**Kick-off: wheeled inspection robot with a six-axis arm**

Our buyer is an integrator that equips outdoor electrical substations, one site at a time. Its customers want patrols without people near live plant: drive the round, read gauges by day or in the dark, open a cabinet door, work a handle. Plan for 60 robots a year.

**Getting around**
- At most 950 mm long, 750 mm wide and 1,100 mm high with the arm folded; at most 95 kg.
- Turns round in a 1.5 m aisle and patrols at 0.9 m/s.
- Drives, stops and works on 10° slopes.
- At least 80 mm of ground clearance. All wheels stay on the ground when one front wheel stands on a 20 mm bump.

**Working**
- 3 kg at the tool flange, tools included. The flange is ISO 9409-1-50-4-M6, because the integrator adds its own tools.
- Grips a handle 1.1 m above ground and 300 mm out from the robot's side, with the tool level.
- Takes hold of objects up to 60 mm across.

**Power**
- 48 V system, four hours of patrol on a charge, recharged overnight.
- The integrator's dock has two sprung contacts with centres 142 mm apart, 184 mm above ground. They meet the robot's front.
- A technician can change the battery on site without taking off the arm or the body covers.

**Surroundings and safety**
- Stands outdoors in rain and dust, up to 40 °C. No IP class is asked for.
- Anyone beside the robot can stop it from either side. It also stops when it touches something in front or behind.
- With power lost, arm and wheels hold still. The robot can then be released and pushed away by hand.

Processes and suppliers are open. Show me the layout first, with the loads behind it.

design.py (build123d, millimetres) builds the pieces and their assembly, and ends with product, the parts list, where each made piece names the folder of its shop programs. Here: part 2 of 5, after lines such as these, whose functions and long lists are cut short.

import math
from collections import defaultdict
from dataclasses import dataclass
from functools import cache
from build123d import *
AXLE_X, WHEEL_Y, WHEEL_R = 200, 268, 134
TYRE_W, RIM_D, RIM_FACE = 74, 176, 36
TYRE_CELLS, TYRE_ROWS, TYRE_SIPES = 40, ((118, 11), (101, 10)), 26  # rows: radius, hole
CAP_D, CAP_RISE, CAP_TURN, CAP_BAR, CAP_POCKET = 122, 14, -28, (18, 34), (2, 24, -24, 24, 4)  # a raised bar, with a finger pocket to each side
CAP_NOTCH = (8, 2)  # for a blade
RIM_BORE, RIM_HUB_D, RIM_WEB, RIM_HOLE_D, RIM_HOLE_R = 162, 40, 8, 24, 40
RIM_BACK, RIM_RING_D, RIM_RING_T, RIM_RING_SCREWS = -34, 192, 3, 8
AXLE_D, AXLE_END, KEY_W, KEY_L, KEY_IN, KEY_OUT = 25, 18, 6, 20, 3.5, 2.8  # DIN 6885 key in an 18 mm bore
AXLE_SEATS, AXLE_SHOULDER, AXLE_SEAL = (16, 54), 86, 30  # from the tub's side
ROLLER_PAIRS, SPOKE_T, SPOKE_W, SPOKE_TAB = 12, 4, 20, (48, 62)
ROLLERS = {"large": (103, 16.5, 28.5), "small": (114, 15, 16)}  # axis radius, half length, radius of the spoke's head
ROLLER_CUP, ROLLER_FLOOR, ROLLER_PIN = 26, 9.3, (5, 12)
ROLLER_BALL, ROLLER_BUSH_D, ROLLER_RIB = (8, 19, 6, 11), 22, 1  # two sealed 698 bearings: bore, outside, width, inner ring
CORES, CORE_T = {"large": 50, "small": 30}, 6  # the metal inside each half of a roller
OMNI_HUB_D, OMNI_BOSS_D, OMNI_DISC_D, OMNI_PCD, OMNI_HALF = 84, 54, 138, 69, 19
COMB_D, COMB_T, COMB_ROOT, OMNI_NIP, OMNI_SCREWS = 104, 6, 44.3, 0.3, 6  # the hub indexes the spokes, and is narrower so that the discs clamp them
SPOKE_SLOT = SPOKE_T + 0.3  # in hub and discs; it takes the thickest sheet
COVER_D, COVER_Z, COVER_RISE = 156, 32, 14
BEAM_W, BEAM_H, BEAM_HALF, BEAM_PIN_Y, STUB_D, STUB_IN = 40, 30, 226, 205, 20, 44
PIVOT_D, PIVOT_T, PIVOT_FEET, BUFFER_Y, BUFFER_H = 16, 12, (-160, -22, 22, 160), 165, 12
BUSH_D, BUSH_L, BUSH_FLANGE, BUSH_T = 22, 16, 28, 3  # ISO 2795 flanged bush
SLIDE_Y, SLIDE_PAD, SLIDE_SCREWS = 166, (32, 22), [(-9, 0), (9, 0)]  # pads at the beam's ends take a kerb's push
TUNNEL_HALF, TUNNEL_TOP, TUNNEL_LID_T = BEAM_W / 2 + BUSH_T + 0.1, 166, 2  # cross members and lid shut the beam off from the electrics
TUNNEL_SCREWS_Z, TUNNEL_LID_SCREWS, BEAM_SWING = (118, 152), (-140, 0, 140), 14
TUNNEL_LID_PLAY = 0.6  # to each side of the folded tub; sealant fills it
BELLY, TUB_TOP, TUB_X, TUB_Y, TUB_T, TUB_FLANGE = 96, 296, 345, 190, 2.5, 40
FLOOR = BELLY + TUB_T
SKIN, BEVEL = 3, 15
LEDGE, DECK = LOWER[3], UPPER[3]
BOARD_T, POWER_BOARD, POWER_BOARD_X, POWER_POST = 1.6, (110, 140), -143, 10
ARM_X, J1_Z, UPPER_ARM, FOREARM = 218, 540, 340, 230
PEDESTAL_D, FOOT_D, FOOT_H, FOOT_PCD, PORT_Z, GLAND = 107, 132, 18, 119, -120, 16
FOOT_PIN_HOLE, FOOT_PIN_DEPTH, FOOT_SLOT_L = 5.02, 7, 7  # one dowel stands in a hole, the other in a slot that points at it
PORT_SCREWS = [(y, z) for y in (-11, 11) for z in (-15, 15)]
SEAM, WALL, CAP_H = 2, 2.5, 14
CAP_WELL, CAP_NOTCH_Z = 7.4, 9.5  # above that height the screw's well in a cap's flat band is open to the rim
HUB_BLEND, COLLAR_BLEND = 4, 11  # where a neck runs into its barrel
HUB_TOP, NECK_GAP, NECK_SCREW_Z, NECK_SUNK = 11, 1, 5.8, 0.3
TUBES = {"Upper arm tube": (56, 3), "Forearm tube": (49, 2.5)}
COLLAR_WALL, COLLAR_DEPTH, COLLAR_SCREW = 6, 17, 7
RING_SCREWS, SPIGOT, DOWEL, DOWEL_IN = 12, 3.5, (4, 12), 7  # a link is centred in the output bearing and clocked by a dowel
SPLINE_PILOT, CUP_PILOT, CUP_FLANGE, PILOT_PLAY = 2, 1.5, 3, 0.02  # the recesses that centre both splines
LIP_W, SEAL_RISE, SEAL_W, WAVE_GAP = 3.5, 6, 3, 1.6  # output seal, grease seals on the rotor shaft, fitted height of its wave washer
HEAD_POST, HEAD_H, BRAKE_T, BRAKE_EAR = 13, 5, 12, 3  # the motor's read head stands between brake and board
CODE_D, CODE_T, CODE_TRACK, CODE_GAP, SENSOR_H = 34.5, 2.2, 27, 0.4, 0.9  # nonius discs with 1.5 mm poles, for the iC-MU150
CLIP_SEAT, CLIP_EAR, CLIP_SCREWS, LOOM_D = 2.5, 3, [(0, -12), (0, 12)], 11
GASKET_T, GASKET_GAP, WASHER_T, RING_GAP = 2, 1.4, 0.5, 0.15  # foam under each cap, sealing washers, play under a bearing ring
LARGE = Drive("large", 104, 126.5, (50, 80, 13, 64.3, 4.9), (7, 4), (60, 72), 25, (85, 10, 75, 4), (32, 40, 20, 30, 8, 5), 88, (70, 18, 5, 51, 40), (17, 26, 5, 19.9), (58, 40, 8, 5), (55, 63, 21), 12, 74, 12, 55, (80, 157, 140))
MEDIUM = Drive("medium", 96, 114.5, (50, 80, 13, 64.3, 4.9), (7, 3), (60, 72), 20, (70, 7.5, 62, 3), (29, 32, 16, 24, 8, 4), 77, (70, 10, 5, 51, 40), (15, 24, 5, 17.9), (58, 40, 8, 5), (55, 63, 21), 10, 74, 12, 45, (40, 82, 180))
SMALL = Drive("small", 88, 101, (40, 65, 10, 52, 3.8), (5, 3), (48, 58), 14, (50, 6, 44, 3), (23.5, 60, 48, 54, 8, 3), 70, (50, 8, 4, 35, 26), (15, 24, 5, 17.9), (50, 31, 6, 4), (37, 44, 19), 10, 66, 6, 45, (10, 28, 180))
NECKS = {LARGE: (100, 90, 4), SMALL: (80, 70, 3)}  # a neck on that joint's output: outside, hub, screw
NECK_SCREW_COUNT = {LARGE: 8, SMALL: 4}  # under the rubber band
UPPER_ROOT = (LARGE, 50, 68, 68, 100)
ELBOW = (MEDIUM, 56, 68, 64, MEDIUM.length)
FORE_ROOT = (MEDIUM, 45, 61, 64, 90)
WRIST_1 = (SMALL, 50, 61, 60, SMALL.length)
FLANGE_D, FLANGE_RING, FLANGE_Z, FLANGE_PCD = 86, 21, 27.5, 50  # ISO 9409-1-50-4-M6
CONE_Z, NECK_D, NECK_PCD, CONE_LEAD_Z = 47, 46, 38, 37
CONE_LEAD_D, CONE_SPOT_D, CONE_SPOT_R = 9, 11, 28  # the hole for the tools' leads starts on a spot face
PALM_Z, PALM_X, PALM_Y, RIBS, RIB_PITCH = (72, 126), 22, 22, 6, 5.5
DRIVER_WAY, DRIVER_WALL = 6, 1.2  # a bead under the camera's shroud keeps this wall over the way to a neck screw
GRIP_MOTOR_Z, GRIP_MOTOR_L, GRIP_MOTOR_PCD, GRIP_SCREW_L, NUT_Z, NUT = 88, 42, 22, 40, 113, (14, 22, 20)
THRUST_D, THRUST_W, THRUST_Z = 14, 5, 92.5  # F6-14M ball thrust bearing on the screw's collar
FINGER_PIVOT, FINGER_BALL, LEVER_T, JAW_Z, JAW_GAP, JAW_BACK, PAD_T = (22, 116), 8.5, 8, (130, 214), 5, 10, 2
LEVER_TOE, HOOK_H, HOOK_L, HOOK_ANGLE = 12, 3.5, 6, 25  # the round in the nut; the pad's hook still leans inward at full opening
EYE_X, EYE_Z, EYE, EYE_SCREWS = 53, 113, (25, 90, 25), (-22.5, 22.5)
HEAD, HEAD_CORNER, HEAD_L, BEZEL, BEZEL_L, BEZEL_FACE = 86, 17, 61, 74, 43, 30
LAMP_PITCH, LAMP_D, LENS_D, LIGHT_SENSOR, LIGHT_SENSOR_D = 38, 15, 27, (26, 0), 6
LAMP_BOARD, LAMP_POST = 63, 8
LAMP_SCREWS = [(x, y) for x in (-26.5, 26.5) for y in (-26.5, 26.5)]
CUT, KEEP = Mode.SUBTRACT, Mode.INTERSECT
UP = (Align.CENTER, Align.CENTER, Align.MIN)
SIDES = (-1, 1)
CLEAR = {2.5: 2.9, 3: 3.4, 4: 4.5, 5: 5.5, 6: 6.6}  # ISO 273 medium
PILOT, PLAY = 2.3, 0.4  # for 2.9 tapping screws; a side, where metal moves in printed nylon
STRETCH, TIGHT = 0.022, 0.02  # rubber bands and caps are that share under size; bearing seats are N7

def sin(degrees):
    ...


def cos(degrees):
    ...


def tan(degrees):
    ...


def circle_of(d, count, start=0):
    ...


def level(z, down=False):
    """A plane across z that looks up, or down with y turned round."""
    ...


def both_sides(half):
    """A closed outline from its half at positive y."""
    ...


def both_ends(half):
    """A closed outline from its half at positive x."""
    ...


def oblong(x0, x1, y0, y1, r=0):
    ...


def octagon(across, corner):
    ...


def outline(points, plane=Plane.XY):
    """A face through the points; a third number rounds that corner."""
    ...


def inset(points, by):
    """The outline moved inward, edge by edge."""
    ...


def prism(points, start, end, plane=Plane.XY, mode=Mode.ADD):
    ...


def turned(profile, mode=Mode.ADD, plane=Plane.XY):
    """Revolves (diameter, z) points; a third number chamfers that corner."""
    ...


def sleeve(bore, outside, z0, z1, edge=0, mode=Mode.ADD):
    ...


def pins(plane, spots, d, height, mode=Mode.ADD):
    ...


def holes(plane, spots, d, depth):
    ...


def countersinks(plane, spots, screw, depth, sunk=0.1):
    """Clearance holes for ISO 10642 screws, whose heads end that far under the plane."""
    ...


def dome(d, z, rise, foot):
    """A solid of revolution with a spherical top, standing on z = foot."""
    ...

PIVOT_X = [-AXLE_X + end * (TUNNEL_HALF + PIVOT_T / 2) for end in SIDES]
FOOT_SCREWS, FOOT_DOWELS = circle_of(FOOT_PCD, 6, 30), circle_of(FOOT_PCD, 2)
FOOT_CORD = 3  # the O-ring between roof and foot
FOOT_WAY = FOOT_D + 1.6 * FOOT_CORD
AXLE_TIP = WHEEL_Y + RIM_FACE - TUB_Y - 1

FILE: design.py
AXLE_KEYS = (-12, AXLE_SHOULDER + 14)


def make_drive_axle():
    inner, outer = AXLE_SEATS
    with BuildPart() as axle:
        turned([(0, -25), (AXLE_END - 0.02, -25, 0.8), (AXLE_END - 0.02, 6), (AXLE_D, 6, 0.8), (AXLE_D, inner - 1.3), (23.9, inner - 1.3), (23.9, inner), (AXLE_D, inner), (AXLE_D, outer + 12), (AXLE_SEAL, outer + 12, 0.5), (AXLE_SEAL, AXLE_SHOULDER, 0.8), (AXLE_END - 0.02, AXLE_SHOULDER), (AXLE_END - 0.02, AXLE_TIP, 0.8), (0, AXLE_TIP)])
        holes(level(AXLE_TIP), [(0, 0)], 6, 20)
        with BuildSketch(Plane.YZ.offset(AXLE_END / 2 - KEY_IN)):
            with Locations(*[(0, z) for z in AXLE_KEYS]):
                SlotOverall(KEY_L, KEY_W, rotation=90)
        extrude(amount=4, mode=CUT)
    return axle.part


def keyway(z0, z1):
    prism(oblong(0, AXLE_END / 2 + KEY_OUT, -KEY_W / 2, KEY_W / 2), z0, z1, mode=CUT)


RIM_HUB_Z = TUB_Y + AXLE_SHOULDER - WHEEL_Y
RIM_SCREWS = circle_of((RIM_D + RIM_BORE) / 2, RIM_RING_SCREWS)


def make_rim():
    web = RIM_FACE - RIM_WEB
    with BuildPart() as rim:
        turned([(AXLE_END, RIM_HUB_Z, 0.5), (RIM_HUB_D, RIM_HUB_Z, 1), (RIM_HUB_D, web), (RIM_BORE, web), (RIM_BORE, RIM_BACK, 0.5), (RIM_D, RIM_BACK, 1), (RIM_D, RIM_FACE - 3), (RIM_D + 6, RIM_FACE - 3), (RIM_D + 6, RIM_FACE, 1), (AXLE_END, RIM_FACE, 0.5)])
        keyway(RIM_HUB_Z, RIM_FACE)
        holes(level(RIM_FACE), circle_of(2 * RIM_HOLE_R, 6), RIM_HOLE_D, RIM_WEB)
        holes(level(RIM_BACK, down=True), RIM_SCREWS, 3, 8)
    return rim.part


def make_rim_ring():
    """The inner flange; it nips the tyre against the outer one."""
    with BuildPart() as ring:
        sleeve(RIM_BORE - 4, RIM_RING_D, 0, RIM_RING_T)
        holes(level(RIM_RING_T), RIM_SCREWS, CLEAR[3], RIM_RING_T)
    return ring.part


def make_tyre():
    seat, half = RIM_D / 2 - 2.4, TYRE_W / 2  # stretched onto the rim
    with BuildPart() as tyre:
        with BuildSketch(Plane.XZ):
            with BuildLine():
                Polyline((110, -half), (seat, -half + 2), (seat, RIM_FACE - 3), (seat + 3, RIM_FACE - 3), (seat + 3, half - 1), (110, half))
                ThreePointArc((110, half), (120, half - 2.5), (127, half - 11))
                ThreePointArc((127, half - 11), (WHEEL_R, 0), (127, 11 - half))
                ThreePointArc((127, 11 - half), (120, 2.5 - half), (110, -half))
            make_face()
        revolve(axis=Axis.Z)
        for k, (r, d) in enumerate(TYRE_ROWS):
            holes(level(half), circle_of(2 * r, TYRE_CELLS, k * 180 / TYRE_CELLS), d, TYRE_W)
        with PolarLocations(0, TYRE_SIPES):
            for side in SIDES:  # swept-back sipes, staggered from side to side
                with Locations(Rot(0, 0, side * 90 / TYRE_SIPES) * Pos(WHEEL_R - 0.6, 0, side * 15) * Rot(0, -side * 15, 0) * Rot(side * 48, 0, 0)):
                    Box(8, 3, 30, mode=CUT)
    return tyre.part


def snap_arms(radius, top, catch, out, start, width, t, count, back):
    """Arms that reach down from a cover and hook under an edge at z = catch, outward or inward; the barb's back slopes, so that it lets go."""
    r = [radius + out * u for u in (-t, 0, 0.9, -0.6)]
    for k in range(count):
        prism([(r[0], top), (r[1], top), (r[1], catch), (r[2], catch - back), (r[2], catch - back - 0.5), (r[3], catch - 4), (r[0], catch - 4)], -width / 2, width / 2, Plane.XZ.rotated((0, 0, start + k * 360 / count)))


def make_hub_cap():
    face, (width, end), floor = level(RIM_FACE).rotated((0, 0, CAP_TURN)), CAP_BAR, 10.5
    with BuildPart() as bar:
        prism(both_sides([(-CAP_D / 2, width / 2), (end, width / 2, width / 2 - 0.5)]), 0, CAP_RISE + 5, face)
        add(dome(CAP_D - 1, RIM_FACE + 4.2, CAP_RISE, RIM_FACE + 2), mode=KEEP)
    with BuildPart() as hollow:
        add(dome(CAP_D - 4, RIM_FACE + 1.5, CAP_RISE - 1.5, RIM_FACE - 1))
        prism(inset(oblong(*CAP_POCKET), -2), floor - 1.8, CAP_RISE + 5, face, CUT)
    with BuildPart() as cap:
        add(dome(CAP_D, RIM_FACE + 3, CAP_RISE, RIM_FACE))
        prism(oblong(*CAP_POCKET), floor, CAP_RISE + 5, face, CUT)
        add(bar.part)
        add(hollow.part, mode=CUT)
        prism(oblong(-CAP_D / 2, 6 - CAP_D / 2, -CAP_NOTCH[0] / 2, CAP_NOTCH[0] / 2), 0, CAP_NOTCH[1], face, CUT)
        snap_arms(RIM_HOLE_R + RIM_HOLE_D / 2 - 0.35, RIM_FACE + 6, RIM_FACE - RIM_WEB, 1, 0, 5, 2, count=3, back=0.9)
    return cap.part


# ======== Front axle and omni wheels

def make_beam():
    """Drawn about its pivot."""
    with BuildPart() as beam:
        Box(BEAM_W, 2 * BEAM_HALF, BEAM_H)
        holes(Plane.YZ.offset(BEAM_W / 2), [(0, 0)], BUSH_D, BEAM_W)
        for side in SIDES:
            holes(Plane((0, side * BEAM_HALF, 0), z_dir=(0, side, 0)), [(0, 0)], STUB_D, STUB_IN + 6)
            holes(level(BEAM_H / 2), [(0, side * BEAM_PIN_Y)], CLEAR[6], BEAM_H / 2)
            holes(Plane((side * BEAM_W / 2, 0, 0), (0, 1, 0), (side, 0, 0)), [(end * SLIDE_Y + u, v) for end in SIDES for u, v in SLIDE_SCREWS], 3, 10)
    return beam.part


def make_slide_pad():
    length, width = SLIDE_PAD
    with BuildPart() as pad:
        prism(oblong(-length / 2, length / 2, -width / 2, width / 2, 4), 0, BUSH_T)
        countersinks(level(BUSH_T), SLIDE_SCREWS, 3, BUSH_T, NECK_SUNK)
    return pad.part


TUNNEL_Y = TUB_Y - TUB_T - 0.1
TUNNEL_LID_HOLES = [(x, y) for x in PIVOT_X for y in TUNNEL_LID_SCREWS]


def make_cross_member():
    """A bulkhead, screwed to the tub's floor and sides. Drawn lying: y is up, and the origin is the pivot."""
    foot, top = FLOOR - WHEEL_R, TUNNEL_TOP - WHEEL_R
    with BuildPart() as member:
        prism(both_ends([(TUNNEL_Y, foot, TUB_T + 0.2), (TUNNEL_Y, top)]), -PIVOT_T / 2, PIVOT_T / 2)
        holes(level(PIVOT_T / 2), [(0, 0)], PIVOT_D, PIVOT_T)
        holes(Plane((0, foot, 0), (1, 0, 0), (0, -1, 0)), [(u, 0) for u in PIVOT_FEET], 6, 12)
        holes(Plane((0, top, 0), (1, 0, 0), (0, 1, 0)), [(u, 0) for u in TUNNEL_LID_SCREWS], 4, 8)
        for side in SIDES:
            holes(Plane((side * TUNNEL_Y, 0, 0), (0, 1, 0), (side, 0, 0)), [(z - WHEEL_R, 0) for z in TUNNEL_SCREWS_Z], 6, 12)
    return member.part


def make_tunnel_lid():
    half = TUB_Y - TUB_T - TUNNEL_LID_PLAY
    with BuildPart() as lid:
        prism(oblong(PIVOT_X[0] - PIVOT_T / 2, PIVOT_X[1] + PIVOT_T / 2, -half, half), 0, TUNNEL_LID_T)
        holes(level(TUNNEL_LID_T), TUNNEL_LID_HOLES, CLEAR[4], TUNNEL_LID_T)
    return lid.part


PIVOT_HALF, PIVOT_GROOVE = TUNNEL_HALF + PIVOT_T, 15.2  # DIN 471


def make_pivot_pin():
    d = PIVOT_D - 0.04
    with BuildPart() as pin:
        turned([(0, -PIVOT_HALF - 3), (BUSH_D, -PIVOT_HALF - 3, 0.5), (BUSH_D, -PIVOT_HALF), (d, -PIVOT_HALF), (d, PIVOT_HALF + 0.1), (PIVOT_GROOVE, PIVOT_HALF + 0.1), (PIVOT_GROOVE, PIVOT_HALF + 1.2), (d, PIVOT_HALF + 1.2), (d, PIVOT_HALF + 4, 0.8), (0, PIVOT_HALF + 4)])
    return pin.part


STUB_END = BEAM_HALF - STUB_IN - WHEEL_Y


def make_stub_axle():
    with BuildPart() as stub:
        turned([(0, STUB_END), (STUB_D - 0.02, STUB_END, 1), (STUB_D - 0.02, OMNI_HALF), (26, OMNI_HALF), (26, OMNI_HALF + 4, 1), (0, OMNI_HALF + 4)])
        holes(Plane.YZ.offset(STUB_D / 2), [(0, BEAM_PIN_Y - WHEEL_Y)], 6, STUB_D)
    return stub.part


def make_stub_spacer():
    with BuildPart() as spacer:
        sleeve(STUB_D + 0.5, 26, BEAM_HALF - WHEEL_Y, -OMNI_HALF - 0.1)
    return spacer.part


def make_omni_hub():
    half, seat = SPOKE_W / 2, OMNI_HALF - 12

    def end(face):
        return [(COMB_D, COMB_T / 2), (OMNI_HUB_D, COMB_T / 2), (OMNI_HUB_D, face, 0.5), (OMNI_BOSS_D, face), (OMNI_BOSS_D, OMNI_HALF, 0.8), (42 - TIGHT, OMNI_HALF, 0.5), (42 - TIGHT, seat), (37, seat)]

    with BuildPart() as hub:
        turned([*end(half - OMNI_NIP), *[(p[0], -p[1], *p[2:]) for p in end(half)[::-1]]])
        with BuildSketch(level(-COMB_T / 2)):
            with PolarLocations(COMB_ROOT + 10, 2 * ROLLER_PAIRS):
                SlotCenterToCenter(20, SPOKE_SLOT)
        extrude(amount=COMB_T, mode=CUT)
        holes(level(half), circle_of(OMNI_PCD, 2 * OMNI_SCREWS), 4, SPOKE_W)
    return hub.part


def make_omni_disc():
    with BuildPart() as disc:
        sleeve(OMNI_BOSS_D + 0.3, OMNI_DISC_D, 0, SPOKE_T)
        with BuildSketch():
            with PolarLocations(sum(SPOKE_TAB) / 2, 2 * ROLLER_PAIRS):
                Rectangle(SPOKE_TAB[1] - SPOKE_TAB[0] + 0.3, SPOKE_SLOT)
        extrude(amount=SPOKE_T, mode=CUT)
        holes(level(SPOKE_T), circle_of(OMNI_PCD, OMNI_SCREWS), CLEAR[4], SPOKE_T)
    return disc.part


def make_spoke(kind):
    """Drawn flat: x runs out from the wheel's middle. Its feet stand on the hub, astride the root of its slot."""
    r, _, head = ROLLERS[kind]
    half, (t0, t1), notch = SPOKE_W / 2, SPOKE_TAB, COMB_T / 2 + 0.3
    foot = [(COMB_ROOT + 0.3, notch), (OMNI_HUB_D / 2, notch), (OMNI_HUB_D / 2, half)]
    tab = [(t0, half), (t0, half + SPOKE_T - 1.5), (t0 + 1, half + SPOKE_T), (t1 - 1, half + SPOKE_T), (t1, half + SPOKE_T - 1.5), (t1, half)]
    with BuildPart() as spoke:
        prism(both_sides([*foot, *tab, (r, half)]), -SPOKE_T / 2, SPOKE_T / 2)
        pins(level(-SPOKE_T / 2), [(r, 0)], 2 * head, SPOKE_T)
        holes(level(SPOKE_T / 2), [(r, 0)], ROLLER_BUSH_D, SPOKE_T)
    return spoke.part


ROLLER_HUB = ROLLER_RIB / 2 + ROLLER_BALL[2]


def make_roller_bush():
    """Pressed into a spoke up to its collar; a rib holds its two bearings apart."""
    d, seat, rib = ROLLER_BUSH_D + 0.04, ROLLER_BALL[1] - TIGHT / 2, ROLLER_RIB / 2
    inside = both_sides([(seat, ROLLER_HUB, 0.3), (seat, rib), (ROLLER_BALL[1] - 2.5, rib)])
    with BuildPart() as bush:
        turned([*inside, (d, -ROLLER_HUB, 0.4), (d, SPOKE_T / 2), (ROLLER_BUSH_D + 2, SPOKE_T / 2), (ROLLER_BUSH_D + 2, ROLLER_HUB)])
    return bush.part


def make_roller(kind):
    """The rubber of half a roller; the tread follows the wheel's circle, and the small rollers nest in the cups of the large."""
    r, end, _ = ROLLERS[kind]
    start = SPOKE_T / 2 + 0.6
    groove = (start + end) / 2

    def tread(z):
        return 2 * (math.sqrt(WHEEL_R ** 2 - z * z) - r)

    rim = [(tread(start), start, 0.8), (tread(groove - 1), groove - 1), (tread(groove) - 3.6, groove - 0.5), (tread(groove) - 3.6, groove + 0.5), (tread(groove + 1), groove + 1), (tread(end), end, 0.8)]
    face = [(2 * ROLLER_CUP + 1, end), (2 * ROLLER_CUP, ROLLER_FLOOR)] if kind == "large" else [(0, end), (0, ROLLER_FLOOR)]
    with BuildPart() as roller:
        turned([(CORES[kind] + 0.04, start), *rim, *face, (CORES[kind] + 0.04, ROLLER_FLOOR)])
    return roller.part


def make_roller_core(kind):
    """A cup over the bush, with a journal in its bearing; a stud draws the two journals together."""
    journal, shoulder, room, rim = ROLLER_BALL[0] - 0.01, ROLLER_BALL[3], ROLLER_BUSH_D + 3, ROLLER_FLOOR - CORE_T
    with BuildPart() as core:
        turned([(0, 0), (journal, 0, 0.3), (journal, ROLLER_HUB + 0.03), (shoulder, ROLLER_HUB + 0.03), (shoulder, ROLLER_HUB + 0.5), (room, ROLLER_HUB + 0.5), (room, rim), (CORES[kind], rim), (CORES[kind], ROLLER_FLOOR, 0.4), (0, ROLLER_FLOOR)])
        holes(level(0, down=True), [(0, 0)], ROLLER_PIN[0], ROLLER_PIN[1] / 2 + 0.5)
    return core.part


def make_omni_cover():
    with BuildPart() as petals:
        with BuildSketch(level(COVER_Z - 1)):
            with PolarLocations(0, 6):
                for grow, mode in ((0, Mode.ADD), (2.2, CUT)):
                    add(outline(inset([(8, 0, 9 - grow), (90, -40), (90, 40)], grow)), mode=mode)
        extrude(amount=COVER_RISE + 4)
        add(dome(COVER_D - 2, COVER_Z + 2, COVER_RISE - 0.4, COVER_Z), mode=KEEP)
    with BuildPart() as cover:
        add(dome(COVER_D, COVER_Z, COVER_RISE, COVER_Z - 7))
        add(petals.part)
        add(dome(COVER_D - 5, COVER_Z - 2, COVER_RISE - 0.5, COVER_Z - 8), mode=CUT)
        seat = SPOKE_W / 2 + SPOKE_T
        rim = OMNI_DISC_D / 2
        for k in range(6):  # stiff lugs stand on the disc and centre the cover on its edge
            prism([(rim - 7, COVER_Z + 2.5), (rim - 7, seat), (rim + 0.15, seat), (rim + 0.15, seat - 2), (rim + 1, seat - 3), (rim + 3, seat - 3), (rim + 3, COVER_Z)], -2.5, 2.5, Plane.XZ.rotated((0, 0, 37.5 + 60 * k)))
        snap_arms(rim + 0.1, COVER_Z + 1.5, SPOKE_W / 2, -1, 7.5, 11, 2.5, count=6, back=0.5)
    return cover.part


# ======== Arm joints

POST_ANGLE, LEAD_ANGLE, HEAD_ANGLE, BRAKE_LEAD_ANGLE = 60, 120, 215, 270  # round a joint, from its neck
BUS_STUD, CAN_SOCKETS = (21, 9), (27.5, 13)  # on a board: a screw terminal to each side, for plus and minus; x of the sockets in and out
TUBE_END = -1
MOTOR_LEAD = {"large": 4, "small": 3}  # three FEP cores of 1.5 or 0.5 mm2


def board_size(s):
    """The elbow shares output bearing, brake and board with the shoulder."""
    return "small" if s is SMALL else "large"


def shaft_size(s):
    """The elbow shares what sits on its shafts with the wrist."""
    return "large" if s is LARGE else "small"


def lead_spot(s):
    return s.lead_r * cos(LEAD_ANGLE), s.lead_r * sin(LEAD_ANGLE)


def screw_ring(s, pcd):
    """Evenly spaced, and clear of the cap posts and the cable way."""
    return circle_of(pcd, s.screws, 180 / s.screws)


def ring_screws(s):
    return circle_of(s.ring_pcd, RING_SCREWS, 180 / RING_SCREWS)


def cup_screws(s):
    return circle_of(*s.cup[3:5])


def dowel_spot(s):
    """Between two screws of the output flange."""
    return circle_of(s.output[1], 1, 180 / s.output[2])


def sits_on_hub(housing):
    """A neck sits on the hub of the joint before it, or is a collar that takes a tube."""
    return housing[0] in NECKS and housing[2] == NECKS[housing[0]][0]


def blend(housing):
    return HUB_BLEND if sits_on_hub(housing) else COLLAR_BLEND


def barrel_with_neck(housing, front):
    s, z, d, reach, length = housing
    with BuildPart() as body:
        turned([(0, -length), (s.od, -length), (s.od, front), (0, front)], plane=Plane.XY.rotated((0, 0, 180)))
        with Locations(Plane((0, 0, -z), (0, 0, 1), (1, 0, 0))):
            Cylinder(d / 2, reach, align=UP)
        fillet([e for e in body.edges() if e.geom_type not in (GeomType.LINE, GeomType.CIRCLE)], blend(housing))
    return body.part


def neck_plane(housing):
    return Plane((housing[3], 0, -housing[1]), (0, 0, 1), (1, 0, 0))


def joint_bores(s, length):
    """Bearing seat from the front; gear room and motor room from the rear."""
    race = s.cross[1]
    turned([(0, s.z_ring), (race + 1, s.z_ring), (race, s.z_ring - 0.5), (race, s.z_bearing), (race - 8, s.z_bearing), (race - 8, s.z_bearing - 3), (s.room, s.z_bearing - 3), (s.room, s.z_step), (s.bore, s.z_step), (s.bore, -length + 0.5), (s.bore + 1, -length), (0, -length)], CUT)
    holes(level(s.z_ring), ring_screws(s), s.ring[1], 10)
    holes(level(s.z_step, down=True), screw_ring(s, s.case_pcd), 3, 9)
    for x, y in circle_of(s.pcd, 3, POST_ANGLE):  # drilled room for the tips of the cap posts
        turned([(0, 0), (CLEAR[3], 0), (CLEAR[3], 2), (0, 2 + 0.3 * CLEAR[3])], CUT, Plane((x, y, s.z_step)))


def neck_screw_planes(housing):
    """Where the screws enter a neck: a ring of them into a hub, or two that pin a tube while its glue cures."""
    s, z, d, reach, _ = housing
    x, angles = (reach + NECK_GAP - NECK_SCREW_Z, range(0, 360, 360 // NECK_SCREW_COUNT[s])) if sits_on_hub(housing) else (reach - COLLAR_SCREW, (90, 270))
    ways = [Vector(0, sin(a), cos(a)) for a in angles]
    return [Plane(Vector(x, 0, -z) + way * (d / 2), (1, 0, 0), way) for way in ways]


def neck_bore(housing):
    """Diameter and depth of the socket, and the size of its screws."""
    if sits_on_hub(housing):
        _, hub, screw = NECKS[housing[0]]
        return hub + 0.05, HUB_TOP - NECK_GAP, screw
    return housing[2] - 2 * COLLAR_WALL + 0.1, COLLAR_DEPTH, 4


def neck_socket(housing):
    bore, depth, screw = neck_bore(housing)
    turned([(0, 0), (bore + 1, 0), (bore, -0.5), (bore, -depth), (0, -depth)], CUT, neck_plane(housing))
    for plane in neck_screw_planes(housing):
        countersinks(plane, [(0, 0)], screw, 8, NECK_SUNK)


def cable_slot(housing):
    """From the middle of the neck to behind the gear plate: its outline, and its depth from the neck's face."""
    s, _, d, reach, _ = housing
    return oblong(-min(d / 2 - COLLAR_WALL - 2, 36), 8, -8, 8, 6), reach - s.room / 2 - 3


def make_joint_housing(housing):
    s = housing[0]
    slot, depth = cable_slot(housing)
    with BuildPart() as part:
        add(barrel_with_neck(housing, s.z_ring))
        joint_bores(s, s.length)
        neck_socket(housing)
        prism(slot, -depth, 0, neck_plane(housing), CUT)
    return part.part


ROOT_FLOOR, ROOT_WAY = 10, 34


def make_link_root(housing):
    """The hollow barrel at the start of a link; its floor clamps the inner ring of the joint before it."""
    s, length = housing[0], housing[4]
    posts = circle_of(s.pcd, 3, POST_ANGLE)
    with BuildPart() as root:
        add(barrel_with_neck(housing, -SEAM))
        turned([(0, -SEAM), (s.seal[0], -SEAM), (s.seal[0], -s.z_ring, 0.5), (s.cross[0] - 0.04, -s.z_ring), (s.cross[0] - 0.04, -s.z_spigot, 0.4), (0, -s.z_spigot)])
        with BuildSketch(level(-length)) as room:
            Circle(s.od / 2 - 3)
            with Locations(*posts):
                Circle(4.5, mode=CUT)
            fillet([v for v in room.vertices() if v.X < s.od / 2 - 4], 10.5)
        extrude(amount=length - ROOT_FLOOR, mode=CUT)
        holes(level(-s.z_spigot), [(0, 0)], 22, ROOT_FLOOR - s.z_spigot)
        holes(level(-s.z_spigot), circle_of(s.output[1], s.output[2]), CLEAR[s.output[3]], ROOT_FLOOR - s.z_spigot)
        holes(level(-s.z_spigot), [(x, -y) for x, y in dowel_spot(s)], DOWEL[0] + 0.02, 6)
        holes(level(-length, down=True), posts, 3, 10)
        neck_socket(housing)
        holes(neck_plane(housing), [(0, 0)], ROOT_WAY, housing[3] - s.od / 2 + 8)
    return root.part


FOOT_Z = DECK - SKIN - J1_Z
PORT = Plane((PEDESTAL_D / 2, 0, PORT_Z), (0, 1, 0), (1, 0, 0))


def make_pedestal():
    with BuildPart() as pedestal:
        turned([(0, FOOT_Z), (FOOT_D, FOOT_Z, 0.5), (FOOT_D, FOOT_Z + FOOT_H - 8), (PEDESTAL_D + 6, FOOT_Z + FOOT_H), (PEDESTAL_D, FOOT_Z + FOOT_H), (PEDESTAL_D, LARGE.z_ring, 1), (0, LARGE.z_ring)])
        joint_bores(LARGE, -FOOT_Z)
        holes(level(FOOT_Z + FOOT_H), FOOT_SCREWS, CLEAR[5], FOOT_H)
        holes(level(FOOT_Z + FOOT_H), FOOT_SCREWS, 11, FOOT_H - 8)
        holes(level(FOOT_Z, down=True), FOOT_DOWELS[:1], FOOT_PIN_HOLE, FOOT_PIN_DEPTH)
        with BuildSketch(level(FOOT_Z)):
            with Locations(FOOT_DOWELS[1]):
                SlotOverall(FOOT_SLOT_L, FOOT_PIN_HOLE)
        extrude(amount=FOOT_PIN_DEPTH, mode=CUT)
        holes(PORT, [(0, 0)], GLAND, 8)
        holes(PORT, PORT_SCREWS, 3, 8)
    return pedestal.part


def make_port_plate():
    """Carries the gland of the outside cable."""
    with BuildPart() as plate:
        prism(oblong(-17, 17, -20, 20, 3), -4, 4)
        with Locations(Plane((0, 0, -PEDESTAL_D / 2), z_dir=(0, 1, 0))):
            Cylinder(PEDESTAL_D / 2, 50, mode=CUT)
        holes(level(4), PORT_SCREWS, CLEAR[3], 8)
        holes(level(4), [(0, 0)], GLAND + 0.4, 8)
    return plate.part


def make_bearing_ring(s):
    """Bears on the bearing's outer ring alone; flange sealant fills the play over the housing."""
    with BuildPart() as ring:
        turned([(s.seal[1], s.z_ring), (s.cross[1], s.z_ring), (s.cross[1] + 2, s.z_ring + RING_GAP), (s.od, s.z_ring + RING_GAP, 0.4), (s.od, 0, 0.4), (s.seal[1], 0, 0.4)])
        countersinks(level(0), ring_screws(s), s.ring[1], s.ring[0])
    return ring.part


def make_output_flange(s):
    """Its rim centres the circular spline; inside it lie the rotor's floating bearing, its wave washer and a grease seal."""
    shoulder, pcd, count, screw = s.output
    bore, seat, seal, z = s.tube + 0.05, s.ball[1] + PILOT_PLAY, s.ball[0] + SEAL_RISE, s.z_spline
    rim, pilot = s.spline[0] + 2, s.spline[0] + PILOT_PLAY
    outside = [(s.tube + 5, TUBE_END, 0.5), (s.tube + 5, s.z_output), (s.cross[0], s.z_output, 0.5), (s.cross[0], s.z_bearing), (shoulder, s.z_bearing), (shoulder, z + 6), (rim, z + 6), (rim, z - SPLINE_PILOT)]
    inside = [(pilot, z - SPLINE_PILOT, 0.3), (pilot, z), (seat, z, 0.4), (seat, s.z_spring), (seal, s.z_spring, 0.3), (seal, s.z_spring + SEAL_W), (seal - 3, s.z_spring + SEAL_W), (seal - 3, s.z_spring + SEAL_W + 1), (bore, s.z_spring + SEAL_W + 1)]
    with BuildPart() as flange:
        turned([(bore, TUBE_END, 0.5), *outside, *inside])
        holes(level(s.z_output), circle_of(pcd, count), screw, 2 * screw + 4)
        holes(level(s.z_output), dowel_spot(s), DOWEL[0] - 0.03, DOWEL_IN)
        holes(level(z, down=True), screw_ring(s, s.spline[2]), s.spline[3], s.z_bearing - z)
    return flange.part


def make_output_hub(s):
    """Clamps the inner ring, and takes the neck of the next housing."""
    _, d, radial = NECKS[s]
    _, pcd, count, screw = s.output
    with BuildPart() as hub:
        turned([(s.tube + 8, s.z_spigot), (s.cross[0] - 0.04, s.z_spigot, 0.4), (s.cross[0] - 0.04, s.z_ring), (s.seal[0], s.z_ring, 0.5), (s.seal[0], NECK_GAP), (d, NECK_GAP), (d, HUB_TOP, 0.6), (s.tube + 8, HUB_TOP, 1)])
        holes(level(HUB_TOP), circle_of(pcd, count), CLEAR[screw], HUB_TOP - s.z_spigot)
        holes(level(HUB_TOP), circle_of(pcd, count), 1.5 * screw + 2, screw + 1.5)
        pins(level(s.z_spigot), dowel_spot(s), DOWEL[0] + 0.02, 6, CUT)
        for x, y in circle_of(d, NECK_SCREW_COUNT[s]):
            holes(Plane((x, y, NECK_SCREW_Z), z_dir=(x, y, 0)), [(0, 0)], radial, 11)
    return hub.part


def make_cable_tube(s):
    """Bonded flush with the output flange's nose; its length sets the air gap of the joint's code ring."""
    with BuildPart() as tube:
        sleeve(s.tube - 2, s.tube, s.z_board - BOARD_T, TUBE_END, 0.3)
    return tube.part


def make_gear_plate(s):
    """Holds the flexspline still in a recess. One spigot centres it in the housing, another the motor case on it; its boss takes a grease seal."""
    hole, seal, pilot, boss = s.ball[0] + 1.5, s.ball[0] + SEAL_RISE, s.cup[1] + PILOT_PLAY, s.motor[4] - 2
    top, back, spigot = s.z_cup + CUP_PILOT, s.z_case - 2, s.motor[0] + 0.05 - PILOT_PLAY
    front = [(hole, s.z_cup), (pilot, s.z_cup), (pilot, top, 0.3), (s.room - PILOT_PLAY, top, 0.4), (s.room - PILOT_PLAY, s.z_step), (s.bore - 0.4, s.z_step)]
    rear = [(s.bore - 0.4, s.z_case), (spigot, s.z_case), (spigot, back, 0.3), (boss, back), (boss, s.z_seal, 0.3), (seal, s.z_seal, 0.3), (seal, s.z_seal + SEAL_W), (hole, s.z_seal + SEAL_W)]
    with BuildPart() as plate:
        turned(front + rear)
        holes(level(s.z_cup), cup_screws(s), s.cup[5], 8.3)
        holes(level(s.z_step), screw_ring(s, s.case_pcd), CLEAR[3], 4)
        holes(level(s.z_step), circle_of(s.pcd, 3, POST_ANGLE), 3, 4)
    return plate.part

def make_motor_case(s):
    """The rotor's locating bearing is bonded in its end wall."""
    d, seat = s.motor[0], s.ball[1] + 0.03
    with BuildPart() as case:
        turned([(d + 0.05, s.z_case, 0.3), (s.bore - 0.4, s.z_case), (s.bore - 0.4, s.z_posts), (d + 5, s.z_posts), (d + 5, s.z_brake, 0.5), (s.ball[1] - 3, s.z_brake), (s.ball[1] - 3, s.z_wall - s.ball[2]), (seat, s.z_wall - s.ball[2]), (seat, s.z_wall, 0.4), (d - 2, s.z_wall), (d - 2, s.z_stack), (d + 0.05, s.z_stack)])
        holes(level(s.z_case), screw_ring(s, s.case_pcd) + circle_of(s.pcd, 3, POST_ANGLE), CLEAR[3], s.z_case - s.z_posts)
        holes(level(s.z_wall), circle_of(s.brake[1], 3, POST_ANGLE), 3, 10)
        holes(level(s.z_wall), [lead_spot(s)], MOTOR_LEAD[board_size(s)] + 1.5, 10)
    return case.part


def wave_z(s):
    """The wave generator's rear face."""
    return s.z_spline - s.spline[1] - 1


def make_rotor_shaft(s):
    """Plain where it passes the flexspline; a circlip stops the wave generator, a collar the magnets."""
    d, drum, bore, cam = s.ball[0], s.motor[4], s.tube + 1.5, wave_z(s)
    tip, top, collar, end = s.z_spring + SEAL_W + 0.4, s.z_seal - 1, s.z_stack - 2, s.z_code - CODE_T
    front = [(bore, tip), (d, tip, 0.4), (d, cam), (s.groove, cam), (s.groove, cam - 1.1), (d, cam - 1.1), (d, top)]
    middle = [(drum - 0.04, top, 0.5), (drum - 0.04, collar), (drum + 3, collar), (drum + 3, collar - 1.5), (d + 2.5, collar - 1.5), (d + 2.5, s.z_wall)]
    with BuildPart() as shaft:
        turned([*front, *middle, (d, s.z_wall), (d, end, 0.4), (bore, end)])
    return shaft.part


def make_joint_board(s):
    with BuildPart() as board:
        sleeve(s.tube + 3, s.board, 0, BOARD_T)
        holes(level(BOARD_T), circle_of(s.brake[1], 3, POST_ANGLE), 3.2, BOARD_T)
        for side, d in zip(SIDES, (3.2, 4.3)):  # an M3 and an M4 terminal, so that the lugs are not swapped
            holes(level(BOARD_T), [(BUS_STUD[0], side * BUS_STUD[1])], d, BOARD_T)
    return board.part


def gasket_room(s):
    """Shortens a cover's rim for its gasket; three feet stop it on the cap posts."""
    pins(level(0), [(0, 0)], 2 * s.od, GASKET_GAP, CUT)
    pins(level(0), circle_of(s.pcd, 3, POST_ANGLE), 6.4, GASKET_GAP)


def make_cap_gasket(s):
    with BuildPart() as gasket:
        sleeve(s.bore, s.od, 0, GASKET_T)
    return gasket.part


CLIP_TURN = {LARGE: 90, MEDIUM: -15, SMALL: 90}  # the outside cable's way across a cap


def make_joint_cap(s, clip=False):
    """A flat band across the middle, a facet to each side, three sunk screws at the rim; a cable clip has a seat with blind bosses."""
    posts = circle_of(s.pcd, 3, POST_ANGLE)

    def blank(wall):
        with BuildPart() as body:
            turned([(0, -wall), (s.od - 2 * wall, -wall), (s.od - 2 * wall, 5 - wall / 3), (s.od - 5 - 2 * wall, CAP_H - wall), (0, CAP_H - wall)])
            prism(both_ends([(s.od / 2, -wall), (s.od / 2, 7 - wall), (s.od / 6, CAP_H - wall)]), -s.od, s.od, Plane.YZ, KEEP)
        return body.part

    with BuildPart() as cap:
        add(blank(0))
        add(blank(1.7), mode=CUT)
        pins(level(0), posts, 9.8, CAP_H)
        add(blank(0), mode=KEEP)
        gasket_room(s)
        holes(level(CAP_H), posts, CLEAR[3], CAP_H)
        holes(level(CAP_H), posts, CAP_WELL, CAP_H - 4)
        prism(oblong(-s.od / 2, -s.pcd / 2, -CAP_WELL / 2, CAP_WELL / 2), CAP_NOTCH_Z, CAP_H, mode=CUT)
        if clip:
            seat = level(CAP_H + CLIP_SEAT).rotated((0, 0, CLIP_TURN[s]))
            prism(oblong(-7, 7, -16, 16, 3), -CLIP_SEAT - 1, 0, seat)
            pins(seat.offset(-8.2), CLIP_SCREWS, 7, 8)
            holes(seat, CLIP_SCREWS, PILOT, 7)
    return cap.part


def tube_length(name):
    span, a, b = (UPPER_ARM, UPPER_ROOT, ELBOW) if name == "Upper arm tube" else (FOREARM, FORE_ROOT, WRIST_1)
    return span - a[3] - b[3] + 2 * COLLAR_DEPTH


def make_link_tube(name):
    (d, wall), length = TUBES[name], tube_length(name)
    with BuildPart() as tube:
        turned([(d - 2 * wall, 0), (d, 0, 0.5), (d, length, 0.5), (d - 2 * wall, length)])
        holes(Plane.XZ.offset(d / 2), [(0, COLLAR_DEPTH - COLLAR_SCREW), (0, length - COLLAR_DEPTH + COLLAR_SCREW)], 4, d)
    return tube.part


def make_cable_clip():
    """A saddle that is screwed down over the finished cable."""
    half = LOOM_D / 2 + 0.25
    with BuildPart() as clip:
        prism(oblong(-7, 7, -16, 16, 3), 0, CLIP_EAR)
        prism(both_ends([(half + 2.5, 0), (half + 2.5, 2 * half + 2.5, half + 2)]), -5, 5, Plane.YZ)
        prism(both_ends([(half, 0), (half, 2 * half, half - 0.5)]), -7, 7, Plane.YZ, CUT)
        holes(level(CLIP_EAR), CLIP_SCREWS, CLEAR[3], CLIP_EAR)
    return clip.part


# ======== Tools

def make_tool_flange():
    neck, hub, screw = NECKS[SMALL]
    with BuildPart() as flange:
        turned([(hub + 0.05, NECK_GAP, 0.5), (neck, NECK_GAP), (neck, HUB_TOP), (FLANGE_D, HUB_TOP), (FLANGE_D, FLANGE_RING, 0.8), (62.98, FLANGE_RING), (62.98, FLANGE_Z, 1), (31.5, FLANGE_Z, 1), (31.5, FLANGE_Z - 6.2), (18, FLANGE_Z - 6.2), (18, HUB_TOP), (hub + 0.05, HUB_TOP)])
        holes(level(FLANGE_Z), circle_of(FLANGE_PCD, 4, 45), 6, 12)
        holes(level(FLANGE_Z), [(FLANGE_PCD / 2, 0)], 6.01, 6.2)
        for plane in flange_screw_planes():
            countersinks(plane, [(0, 0)], screw, 8, NECK_SUNK)
    return flange.part


def flange_screw_planes():
    return [Plane((x, y, NECK_SCREW_Z), (0, 0, 1), (x, y, 0)) for x, y in circle_of(NECKS[SMALL][0], NECK_SCREW_COUNT[SMALL])]


NECK_SCREWS = circle_of(NECK_PCD, 4, -90)[:3]


CONE_SPOT = Plane((-CONE_SPOT_R, 0, CONE_LEAD_Z), z_dir=(-1, 0, 0))


def make_gripper_cone():
    with BuildPart() as cone:
        turned([(63.05, FLANGE_RING + 0.5, 0.5), (FLANGE_D - 2, FLANGE_RING + 0.5), (FLANGE_D - 2, FLANGE_RING + 4), (NECK_D + 4, CONE_Z), (30, CONE_Z), (30, FLANGE_Z), (63.05, FLANGE_Z)])
        holes(level(CONE_Z), circle_of(FLANGE_PCD, 4, 45), CLEAR[6], CONE_Z - FLANGE_Z)
        holes(level(CONE_Z), circle_of(FLANGE_PCD, 4, 45), 11, CONE_Z - FLANGE_Z - 4)
        holes(level(FLANGE_Z, down=True), [(FLANGE_PCD / 2, 0)], 6.01, 6.2)
        holes(level(CONE_Z), NECK_SCREWS, 3, 8)
        pins(CONE_SPOT, [(0, 0)], CONE_SPOT_D, FLANGE_D / 2, CUT)
        holes(CONE_SPOT, [(0, 0)], CONE_LEAD_D, CONE_SPOT_R)
    return cone.part


FINGER_PIVOTS, FINGER_NUT_X = [(side * FINGER_PIVOT[0], FINGER_PIVOT[1]) for side in SIDES], 17


def make_gripper_body():
    z0, z1 = PALM_Z
    across = Plane((0, 0, 0), (0, 1, 0), (1, 0, 0))
    with BuildPart() as body:
        pins(level(CONE_Z), [(0, 0)], NECK_D, z0 - CONE_Z)
        prism(oblong(-PALM_X, PALM_X, -PALM_Y, PALM_Y, 8), z0, z1)
        prism(oblong(-PALM_X - 7, 0, -16, 16, 4), z0 - 10, z1 - 18)
        pins(level(z0), NECK_SCREWS[1:2], DRIVER_WAY + 2 * DRIVER_WALL, z1 - z0)
        cheeks = [(2, side * PALM_Y) for side in SIDES]
        pins(level(z0), cheeks, 22, RIBS * RIB_PITCH + 3)
        for k in range(RIBS):
            for x, y in cheeks:
                z = z0 + 3 + k * RIB_PITCH
                turned([(0, z - 2), (24, z - 2), (31, z - 0.6), (31, z + 0.6), (24, z + 2), (0, z + 2)], plane=Plane((x, y, 0)))
        prism(oblong(-PALM_X - 4, PALM_X + 4, -PALM_Y - 12, PALM_Y + 12, 14), z1 - 19, z1)
        # shroud of the depth camera, on its stalk
        x0, x1, y = EYE_X - EYE[0] / 2 - 3, EYE_X + EYE[0] / 2 + 3, EYE[1] / 2 + 3
        loft([outline(inset(oblong(x0, x1, -y, y, r), by), level(z)) for z, by, r in ((EYE_Z - 45, 5, 6), (EYE_Z - 34, 0, 11), (EYE_Z - 2, 0, 11))], ruled=True)
        prism(oblong(PALM_X - 2, x0 + 2, -14, 14, 3), z0 + 6, z0 + 28)
        prism(inset(oblong(x0, x1, -y, y, 8.2), 2.8), EYE_Z - EYE[2], EYE_Z, mode=CUT)
        holes(level(EYE_Z), [(EYE_X, u) for u in EYE_SCREWS], CLEAR[3], 50)
        holes(level(EYE_Z - 45, down=True), [(EYE_X, u) for u in EYE_SCREWS], 6.5, 45 - EYE[2] - 4)
        holes(level(EYE_Z), [(EYE_X, 0)], 12, 50)
        # motor, nut and levers
        pins(level(CONE_Z), [(0, 0)], 28.6, GRIP_MOTOR_Z - CONE_Z, CUT)
        pins(level(GRIP_MOTOR_Z), [(0, 0)], THRUST_D + 0.2, THRUST_Z + THRUST_W - GRIP_MOTOR_Z, CUT)
        holes(level(z1), [(0, 0)], 7, z1 - GRIP_MOTOR_Z)
        prism(inset(oblong(-NUT[0] / 2, NUT[0] / 2, -NUT[1] / 2, NUT[1] / 2), -PLAY), NUT_Z - NUT[2] / 2 - 1.5, z1, mode=CUT)
        prism(oblong(-LEVER_T / 2 - PLAY, LEVER_T / 2 + PLAY, -45, 45), NUT_Z - LEVER_TOE / 2 - 1, z1, mode=CUT)
        holes(across.offset(PALM_X + 5), FINGER_PIVOTS, 4.3, 2 * PALM_X + 10)
        holes(across.offset(-PALM_X), FINGER_PIVOTS, 7.6, 5)
        for y, z in FINGER_PIVOTS:
            prism([(y + u, z + v) for u, v in hexagon(7.3)], FINGER_NUT_X, PALM_X + 5, across, CUT)
        for spots, floor in ((circle_of(GRIP_MOTOR_PCD, 2), GRIP_MOTOR_Z + 4), (NECK_SCREWS, CONE_Z + 10)):
            holes(level(z1), spots, CLEAR[3], z1 - CONE_Z)
            holes(level(z1), spots, DRIVER_WAY, z1 - floor)
    return body.part


def make_gripper_nut():
    """Drawn lying: y runs along the screw."""
    (t, w, h), slot = NUT, LEVER_TOE / 2 + 0.05
    with BuildPart() as nut:
        prism(both_ends([(w / 2, -h / 2), (w / 2, -slot), (4.4, -slot, 2.1), (4.4, slot, 2.1), (w / 2, slot), (w / 2, h / 2)]), -t / 2, t / 2)
        holes(Plane.XZ.offset(h / 2), [(0, 0)], 6, h)
    return nut.part


def lever_blade():
    """The lever's long arm: x across the tool, y along it."""
    (x, y), inner = FINGER_PIVOT, JAW_BACK
    return [(x + 6, y), (x + 2, JAW_Z[0] + 20), (inner + 7, JAW_Z[1] - 8, 3), (inner, JAW_Z[1] - 8), (inner, JAW_Z[0] + 3), (x - 6, JAW_Z[0] - 2), (x - 6, y)]


def make_finger_lever():
    x, y = FINGER_PIVOT
    arm = Plane((FINGER_BALL, NUT_Z, -LEVER_T / 2), (x - FINGER_BALL, y - NUT_Z, 0), (0, 0, 1))
    with BuildPart() as lever:
        pins(arm, [(0, 0)], LEVER_TOE, LEVER_T)
        prism(oblong(-LEVER_TOE, -1.8, -LEVER_TOE, LEVER_TOE), 0, LEVER_T, arm, CUT)  # clears the floor of the nut's slot
        prism(both_sides([(0, 4.6), (math.hypot(x - FINGER_BALL, y - NUT_Z), 5.5)]), 0, LEVER_T, arm)
        prism(lever_blade(), -LEVER_T / 2, LEVER_T / 2)
        pins(level(-LEVER_T / 2), [FINGER_PIVOT], 12.4, LEVER_T)
        holes(level(LEVER_T / 2), [FINGER_PIVOT], 4.05, LEVER_T)
    return lever.part


def jaw_side():
    """The jaw's outline from the side: along the tool, and up."""
    z0, z1 = JAW_Z
    return both_sides([(z0, 22), (z0 + 24, 26), (z1 - 8, 20), (z1, 11)])


JAW_PLANE = Plane((0, 0, 0), (0, 1, 0), (1, 0, 0))


def make_jaw():
    with BuildPart() as jaw:
        prism(jaw_side(), JAW_GAP + PAD_T, JAW_BACK, JAW_PLANE)
        loft([outline(jaw_side(), JAW_PLANE.offset(JAW_BACK)), outline(inset(jaw_side(), 5), JAW_PLANE.offset(JAW_BACK + 5))], ruled=True)
        prism(oblong(JAW_BACK, 40, JAW_Z[0] - 1, JAW_Z[1] - 7.9), -LEVER_T / 2 - 0.25, LEVER_T / 2 + 0.25, mode=CUT)
    return jaw.part


def make_jaw_pad():
    """Round work seats in the V between the pad's face and the hook at its tip."""
    crest = JAW_Z[1] - 2 - HOOK_L
    with BuildPart() as pad:
        prism([(*p, 2) for p in inset(jaw_side(), 2)], -HOOK_H, PAD_T)
        prism([(JAW_Z[0], 0), (crest - HOOK_H / tan(HOOK_ANGLE), 0), (crest, -HOOK_H), (JAW_Z[0], -HOOK_H)], -30, 30, Plane.XZ, CUT)
    return pad.part


HEAD_SCREW_Z = HEAD_L - 6


def head_section(z, wall=0):
    """The head's eight-sided outline at height z, moved inward by the wall."""
    return outline([(*p, 3) for p in inset(octagon(HEAD, HEAD_CORNER), wall)], level(z))


def make_head():
    """The body of the inspection camera; it closes the last joint in place of a cap."""
    posts = circle_of(SMALL.pcd, 3, POST_ANGLE)

    def blank(wall):
        with BuildPart() as body:
            turned([(0, -wall), (SMALL.od - 2 * wall, -wall), (SMALL.od + 18 - 2 * wall, HEAD_L + wall), (0, HEAD_L + wall)])
            extrude(head_section(-wall, wall), HEAD_L + 2 * wall, dir=(0, 0, 1), mode=KEEP)
        return body.part

    with BuildPart() as head:
        add(blank(0))
        add(blank(2), mode=CUT)
        pins(level(0), posts, 9, 4)
        with PolarLocations(SMALL.pcd / 2 + 5, 3, POST_ANGLE):  # webs from the ears into the wall
            Box(10, 14, 4, align=UP)
            with Locations((2, -5.8), (2, 5.8)):
                Box(6, 2.4, 10, align=UP)
        add(blank(0), mode=KEEP)
        gasket_room(SMALL)
        pins(level(HEAD_L - GASKET_GAP), [(0, 0)], 2 * HEAD, GASKET_GAP, CUT)
        holes(level(4), posts, CLEAR[3], 4)
        holes(Plane.XZ.offset(HEAD), [(0, HEAD_SCREW_Z)], CLEAR[3], 2 * HEAD)
    return head.part


def make_bezel_gasket():
    with BuildPart() as gasket:
        extrude(head_section(0), GASKET_T, dir=(0, 0, 1))
        extrude(head_section(0, 2.2), GASKET_T, dir=(0, 0, 1), mode=CUT)
    return gasket.part


LAMPS = [(x * LAMP_PITCH / 2, y * LAMP_PITCH / 2) for x in SIDES for y in SIDES]


def make_bezel():
    """The head's front, with a peak over lens and lamps; the peak is at -x."""
    def blank(wall):
        sections = [head_section(0, wall), outline([(*p, 3) for p in inset(octagon(BEZEL, HEAD_CORNER - 5), wall)], level(BEZEL_L))]
        return Solid.make_loft([face.outer_wire() for face in sections], ruled=True)

    with BuildPart() as bezel:
        add(blank(0))
        add(blank(2.5), mode=CUT)
        prism(oblong(-HEAD, HEAD, -HEAD, HEAD), BEZEL_FACE - 3, BEZEL_FACE)
        prism(oblong(-HEAD, HEAD, -HEAD, HEAD), 0, 2)
        add(blank(0), mode=KEEP)
        extrude(head_section(-10, 2.2), 10, dir=(0, 0, 1))
        extrude(head_section(-10, 7.5), 12, dir=(0, 0, 1), mode=CUT)
        prism([(-HEAD / 2, BEZEL_L + 2), (-14, BEZEL_FACE + 4), (HEAD / 2, BEZEL_FACE + 2), (HEAD / 2, BEZEL_L + 2)], -HEAD, HEAD, Plane.XZ, CUT)
        holes(level(BEZEL_FACE), LAMP_SCREWS, CLEAR[3], 3)
        pins(level(BEZEL_FACE), LAMP_SCREWS, 6, BEZEL_L - BEZEL_FACE, CUT)
        for spots, d in ((LAMPS, LAMP_D), ([(0, 0)], LENS_D), ([LIGHT_SENSOR], LIGHT_SENSOR_D)):
            holes(level(BEZEL_FACE), spots, d + 0.2, 2)
            holes(level(BEZEL_FACE), spots, d - 3, 3)
        for side in SIDES:
            flank = Plane((0, side * HEAD / 2, HEAD_SCREW_Z - HEAD_L), z_dir=(0, side, 0))
            pins(flank.offset(-11.2), [(0, 0)], 7, 5)
            holes(flank, [(0, 0)], PILOT, 9.8)
    return bezel.part


def make_lamp_board():
    with BuildPart() as board:
        prism(octagon(LAMP_BOARD, 5), 0, BOARD_T)
        holes(level(BOARD_T), [(0, 0)], 17, BOARD_T)
        holes(level(BOARD_T), LAMP_SCREWS, 3.2, BOARD_T)
    return board.part


# ======== Bought parts

def hexagon(across):
    return circle_of(across / cos(30), 6)


@cache
def make_screw(standard, d, length):
    with BuildPart() as screw:
        tip = [(0, -length), (d, -length, 0.12 * d)]
        if standard == "ISO4762":
            head, top = {3: 5.5, 4: 7, 5: 8.5, 6: 10}[d], d
            turned([*tip, (d, 0), (head, 0), (head, top, 0.1 * d), (0, top)])
        elif standard == "ISO7380":
            head, top = 1.9 * d, 0.55 * d
            turned([*tip, (d, 0), (head, 0), (head, 0.08 * d), (1.6 * d, 0.32 * d), (d, top), (0, top)])
        elif standard == "ISO10642":
            top = 0
            turned([*tip, (d, -0.62 * d), (2.24 * d, 0), (0, 0)])
        else:
            top = 2.4
            turned([(0, -length), (0.6, -length), (d, 2.3 - length), (d, 0), (5.5, 0), (5.5, 1.4), (3.6, top), (0, top)])
        prism(hexagon(0.65 * d), top - 0.4 * d, top, mode=CUT)
    return screw.part


def make_standoff(thread, height, stud):
    with BuildPart() as standoff:
        prism(hexagon({3: 5.5, 4: 7, 6: 10}[thread]), 0, height)
        pins(level(-stud), [(0, 0)], thread, stud)
        holes(level(height), [(0, 0)], thread, min(3 * thread, height - 2))
    return standoff.part


def make_ball_ring(s, inner):
    """One ring of a rotor bearing; the train of balls is drawn as a bead in the outer one"""
    bore, outside, width, land = s.ball
    with BuildPart() as ring:
        sleeve(*((bore, land) if inner else (land + 0.2, outside)), 0, width)
        with Locations((0, 0, width / 2)):
            Torus((bore + outside) / 4, 1.25 if inner else 1.2, mode=CUT if inner else Mode.ADD)
    return ring.part


def make_ring(bore, outside, width):
    """Bearing rings, bushes, seals, washers, pins and windows."""
    with BuildPart() as ring:
        sleeve(bore, outside, 0, width, min(0.3, (outside - bore) / 8, width / 4))
    return ring.part


def make_flanged_bush():
    with BuildPart() as bush:
        turned([(PIVOT_D, BUSH_T), (BUSH_FLANGE, BUSH_T, 0.4), (BUSH_FLANGE, 0), (BUSH_D + 0.04, 0), (BUSH_D + 0.04, BUSH_T - BUSH_L, 0.4), (PIVOT_D, BUSH_T - BUSH_L)])
    return bush.part


def make_foot_seal():
    with BuildPart() as ring:
        Torus((FOOT_D + FOOT_WAY) / 4, FOOT_CORD / 2)
    return ring.part


def make_patch(sides, t):
    """Filter mats and flat antennas."""
    with BuildPart() as patch:
        prism(oblong(*sides, 3), 0, t, Plane.XZ)
    return patch.part


def make_circlip(groove, outside, t):
    with BuildPart() as clip:
        sleeve(groove, outside, 0, t)
        prism(oblong(0, outside, -1, 1), 0, t, mode=CUT)
    return clip.part


def make_key():
    with BuildPart() as key:
        with BuildSketch(Plane.YZ.offset(AXLE_END / 2 - KEY_IN)):
            SlotOverall(KEY_L, KEY_W, rotation=90)
        extrude(amount=KEY_W)
    return key.part


def make_cross_ring(s, outer):
    bore, outside, width, rollers, roller = s.cross
    c, h, edge = width / 2, 0.707 * roller, 0.05 * width
    with BuildPart() as ring:
        if outer:
            turned([(rollers + 0.5, 0), (outside, 0, edge), (outside, width, edge), (rollers + 0.5, width), (rollers + 0.5, c + h), (rollers + 0.5 + 2 * h, c), (rollers + 0.5, c - h)])
            sleeve(outside - 0.8, outside + 0.8, c - 0.02 * width, c + 0.02 * width, mode=CUT)  # the split
        else:
            turned([(bore, 0, edge), (rollers - 0.5, 0), (rollers - 0.5, c - h), (rollers, c - h), (rollers + 2 * h, c), (rollers, c + h), (rollers - 0.5, c + h), (rollers - 0.5, width), (bore, width, edge)])
    return ring.part


def make_shaft_seal(d, outside, w):
    r, h = d / 2, (outside - d) / 2
    case = [(0.93, 0), (1, 0.1), (1, 0.9), (0.93, 1), (0.76, 1), (0.72, 0.95), (0.72, 0.28)]
    lip = [(0.3, 0.28), (0.25, 0.42), (0.3, 0.56), (0.3, 0.76), (0.36, 0.8), (0.36, 0.88), (0.3, 0.95), (0.23, 0.95), (0, 0.72), (0.205, 0.28), (0.22, 0)]
    with BuildPart() as seal:
        with BuildSketch(Plane.XZ):
            with BuildLine():
                Polyline(*[(r + a * h, b * w) for a, b in case], *[(r + a * w, b * w) for a, b in lip], close=True)
            make_face()
            with Locations((r + 0.34 * w, 0.66 * w)):
                Circle(0.07 * w)  # garter spring
        revolve(axis=Axis.Z)
    return seal.part


def make_circular_spline(s):
    outside, width, pcd, screw = s.spline
    with BuildPart() as spline:
        sleeve(s.teeth + 0.4, outside, s.z_spline - width, s.z_spline, 0.4)
        holes(level(s.z_spline), screw_ring(s, pcd), screw + 0.5, width)
    return spline.part


def make_flexspline(s):
    """The diaphragm runs inward to a cup's boss, or outward to a hat's brim."""
    _, outside, bore, _, _, screw = s.cup
    d, z, face, mouth = s.teeth - 0.2, s.z_cup, s.z_cup + CUP_FLANGE, s.z_spline - 0.6
    if outside < d:
        skin = [(outside, face - 0.4), (d, face - 0.4, 0.8), (d, mouth), (d - 1.2, mouth), (d - 1.2, face, 0.6), (bore, face)]
    else:
        skin = [(outside, face), (d, face, 0.6), (d, mouth), (d - 1.2, mouth), (d - 1.2, face - 0.4, 0.8), (bore, face - 0.4)]
    with BuildPart() as cup:
        turned([(bore, z), (outside, z, 0.3), *skin])
        holes(level(face), cup_screws(s), screw + 0.5, CUP_FLANGE)
    return cup.part


def make_wave_generator(s):
    d, bore = s.teeth - 1.8, s.ball[0] - 0.04
    with BuildPart() as cam:
        turned([(bore, wave_z(s)), (d, wave_z(s), 0.4), (d, s.z_spline - 1, 0.4), (bore + 2.8, s.z_spline - 1), (bore + 2.8, s.z_spline), (bore, s.z_spline)])
    return cam.part


def make_stator(s):
    d, stack, wind, bore, _ = s.motor
    z0, z1 = s.z_stack, s.z_stack + stack
    with BuildPart() as stator:
        turned([(bore, z0), (bore + 2.6, z0), (bore + 2.6, z0 - wind, 1), (d - 4, z0 - wind, 1), (d - 4, z0), (d, z0), (d, z1), (d - 4, z1), (d - 4, z1 + wind, 1), (bore + 2.6, z1 + wind, 1), (bore + 2.6, z1), (bore, z1)])
        with Locations((0, 0, z0 - wind), (0, 0, z1 + wind)), PolarLocations((d + bore) / 4, 18):
            Box(d / 4, 1, 1.5 * wind, mode=CUT)  # between the coils
    return stator.part


def make_rotor(s):
    _, stack, _, bore, drum = s.motor
    with BuildPart() as rotor:
        sleeve(drum, bore - 1.2, s.z_stack - 2, s.z_stack + stack + 2)
        with Locations((0, 0, s.z_stack + stack / 2)), PolarLocations(bore / 2, 20):
            Box(5, 0.5, stack + 4, mode=CUT)  # between the magnets
    return rotor.part


def make_brake(s):
    """Coil body and pressure plates, with z = 0 on the motor case; it hangs toward -z."""
    d, pcd, flats = s.brake
    ears, bore = circle_of(pcd, 3, POST_ANGLE), flats + 5
    with BuildPart() as brake:
        turned([(bore, 0), (d, 0), (d, -BRAKE_T, 0.5), (bore, -BRAKE_T), (bore, -4.6), (d - 4, -4.6), (d - 4, -2), (bore, -2)])
        pins(level(-BRAKE_EAR), ears, 10, BRAKE_EAR)
        holes(level(0), ears, CLEAR[3], BRAKE_EAR)
    return brake.part


def make_brake_disc(s):
    """Floats on the flats of its hub."""
    with BuildPart() as disc:
        pins(level(-4.4), [(0, 0)], s.brake[0] - 5, 2.2)
        prism(hexagon(s.brake[2] + 0.1), -4.4, -2.2, mode=CUT)
    return disc.part


def make_brake_hub(s):
    """Pressed home against the inner ring of the locating bearing."""
    with BuildPart() as hub:
        turned([(0, s.z_code), (s.ball[3], s.z_code, 0.3), (s.ball[3], s.z_wall - s.ball[2], 0.3), (0, s.z_wall - s.ball[2])])
        prism(hexagon(s.brake[2]), s.z_brake - 6.5, s.z_brake - 0.5)
        holes(level(s.z_wall), [(0, 0)], s.ball[0] - 0.03, s.z_wall - s.z_code)
    return hub.part


def make_wave_washer(s):
    """Three waves, 0.3 higher than their room."""
    t, rise = 0.3, WAVE_GAP / 2
    with BuildPart() as washer:
        rims = [Edge.make_spline([(d / 2 * cos(a), d / 2 * sin(a), rise * cos(3 * a) - t / 2) for a in range(0, 360, 15)], periodic=True) for d in (s.ball[1] - 4.4, s.ball[1] - 0.4)]
        add(Solid.extrude(Face.make_surface_from_curves(*rims), (0, 0, t)))
    return washer.part


def make_joint_code_ring(s):
    """Its tracks look at the board, at z = 0; its collar stops on the end of the hollow shaft."""
    face, bore, end = SENSOR_H + CODE_GAP, s.tube + 0.04, -BOARD_T
    with BuildPart() as ring:
        turned([(bore, face + CODE_T, 0.3), (CODE_D, face + CODE_T), (CODE_D, face), (s.tube + 2, face), (s.tube + 2, end - 0.6), (s.tube - 2, end - 0.6, 0.4), (s.tube - 2, end), (bore, end)])
    return ring.part


def make_read_head(s):
    """A ring board with its sensor toward the motor's code ring, at z = 0, and three spacers behind."""
    ears = circle_of(s.brake[1], 3, POST_ANGLE)
    with BuildPart() as head:
        with BuildSketch(level(-1)):
            Circle(CODE_D / 2 + 1)
            with PolarLocations(s.brake[1] / 4, 3, POST_ANGLE):
                SlotCenterToCenter(s.brake[1] / 2, 7)
            Circle(s.ball[0] / 2 + 1, mode=CUT)
        extrude(amount=1)
        with PolarLocations(CODE_TRACK / 2, 1, HEAD_ANGLE):
            Box(5, 5, SENSOR_H, align=UP)
        pins(level(-HEAD_H), ears, 5.5, HEAD_H)
        holes(level(0), ears, 3.2, HEAD_H)
    return head.part
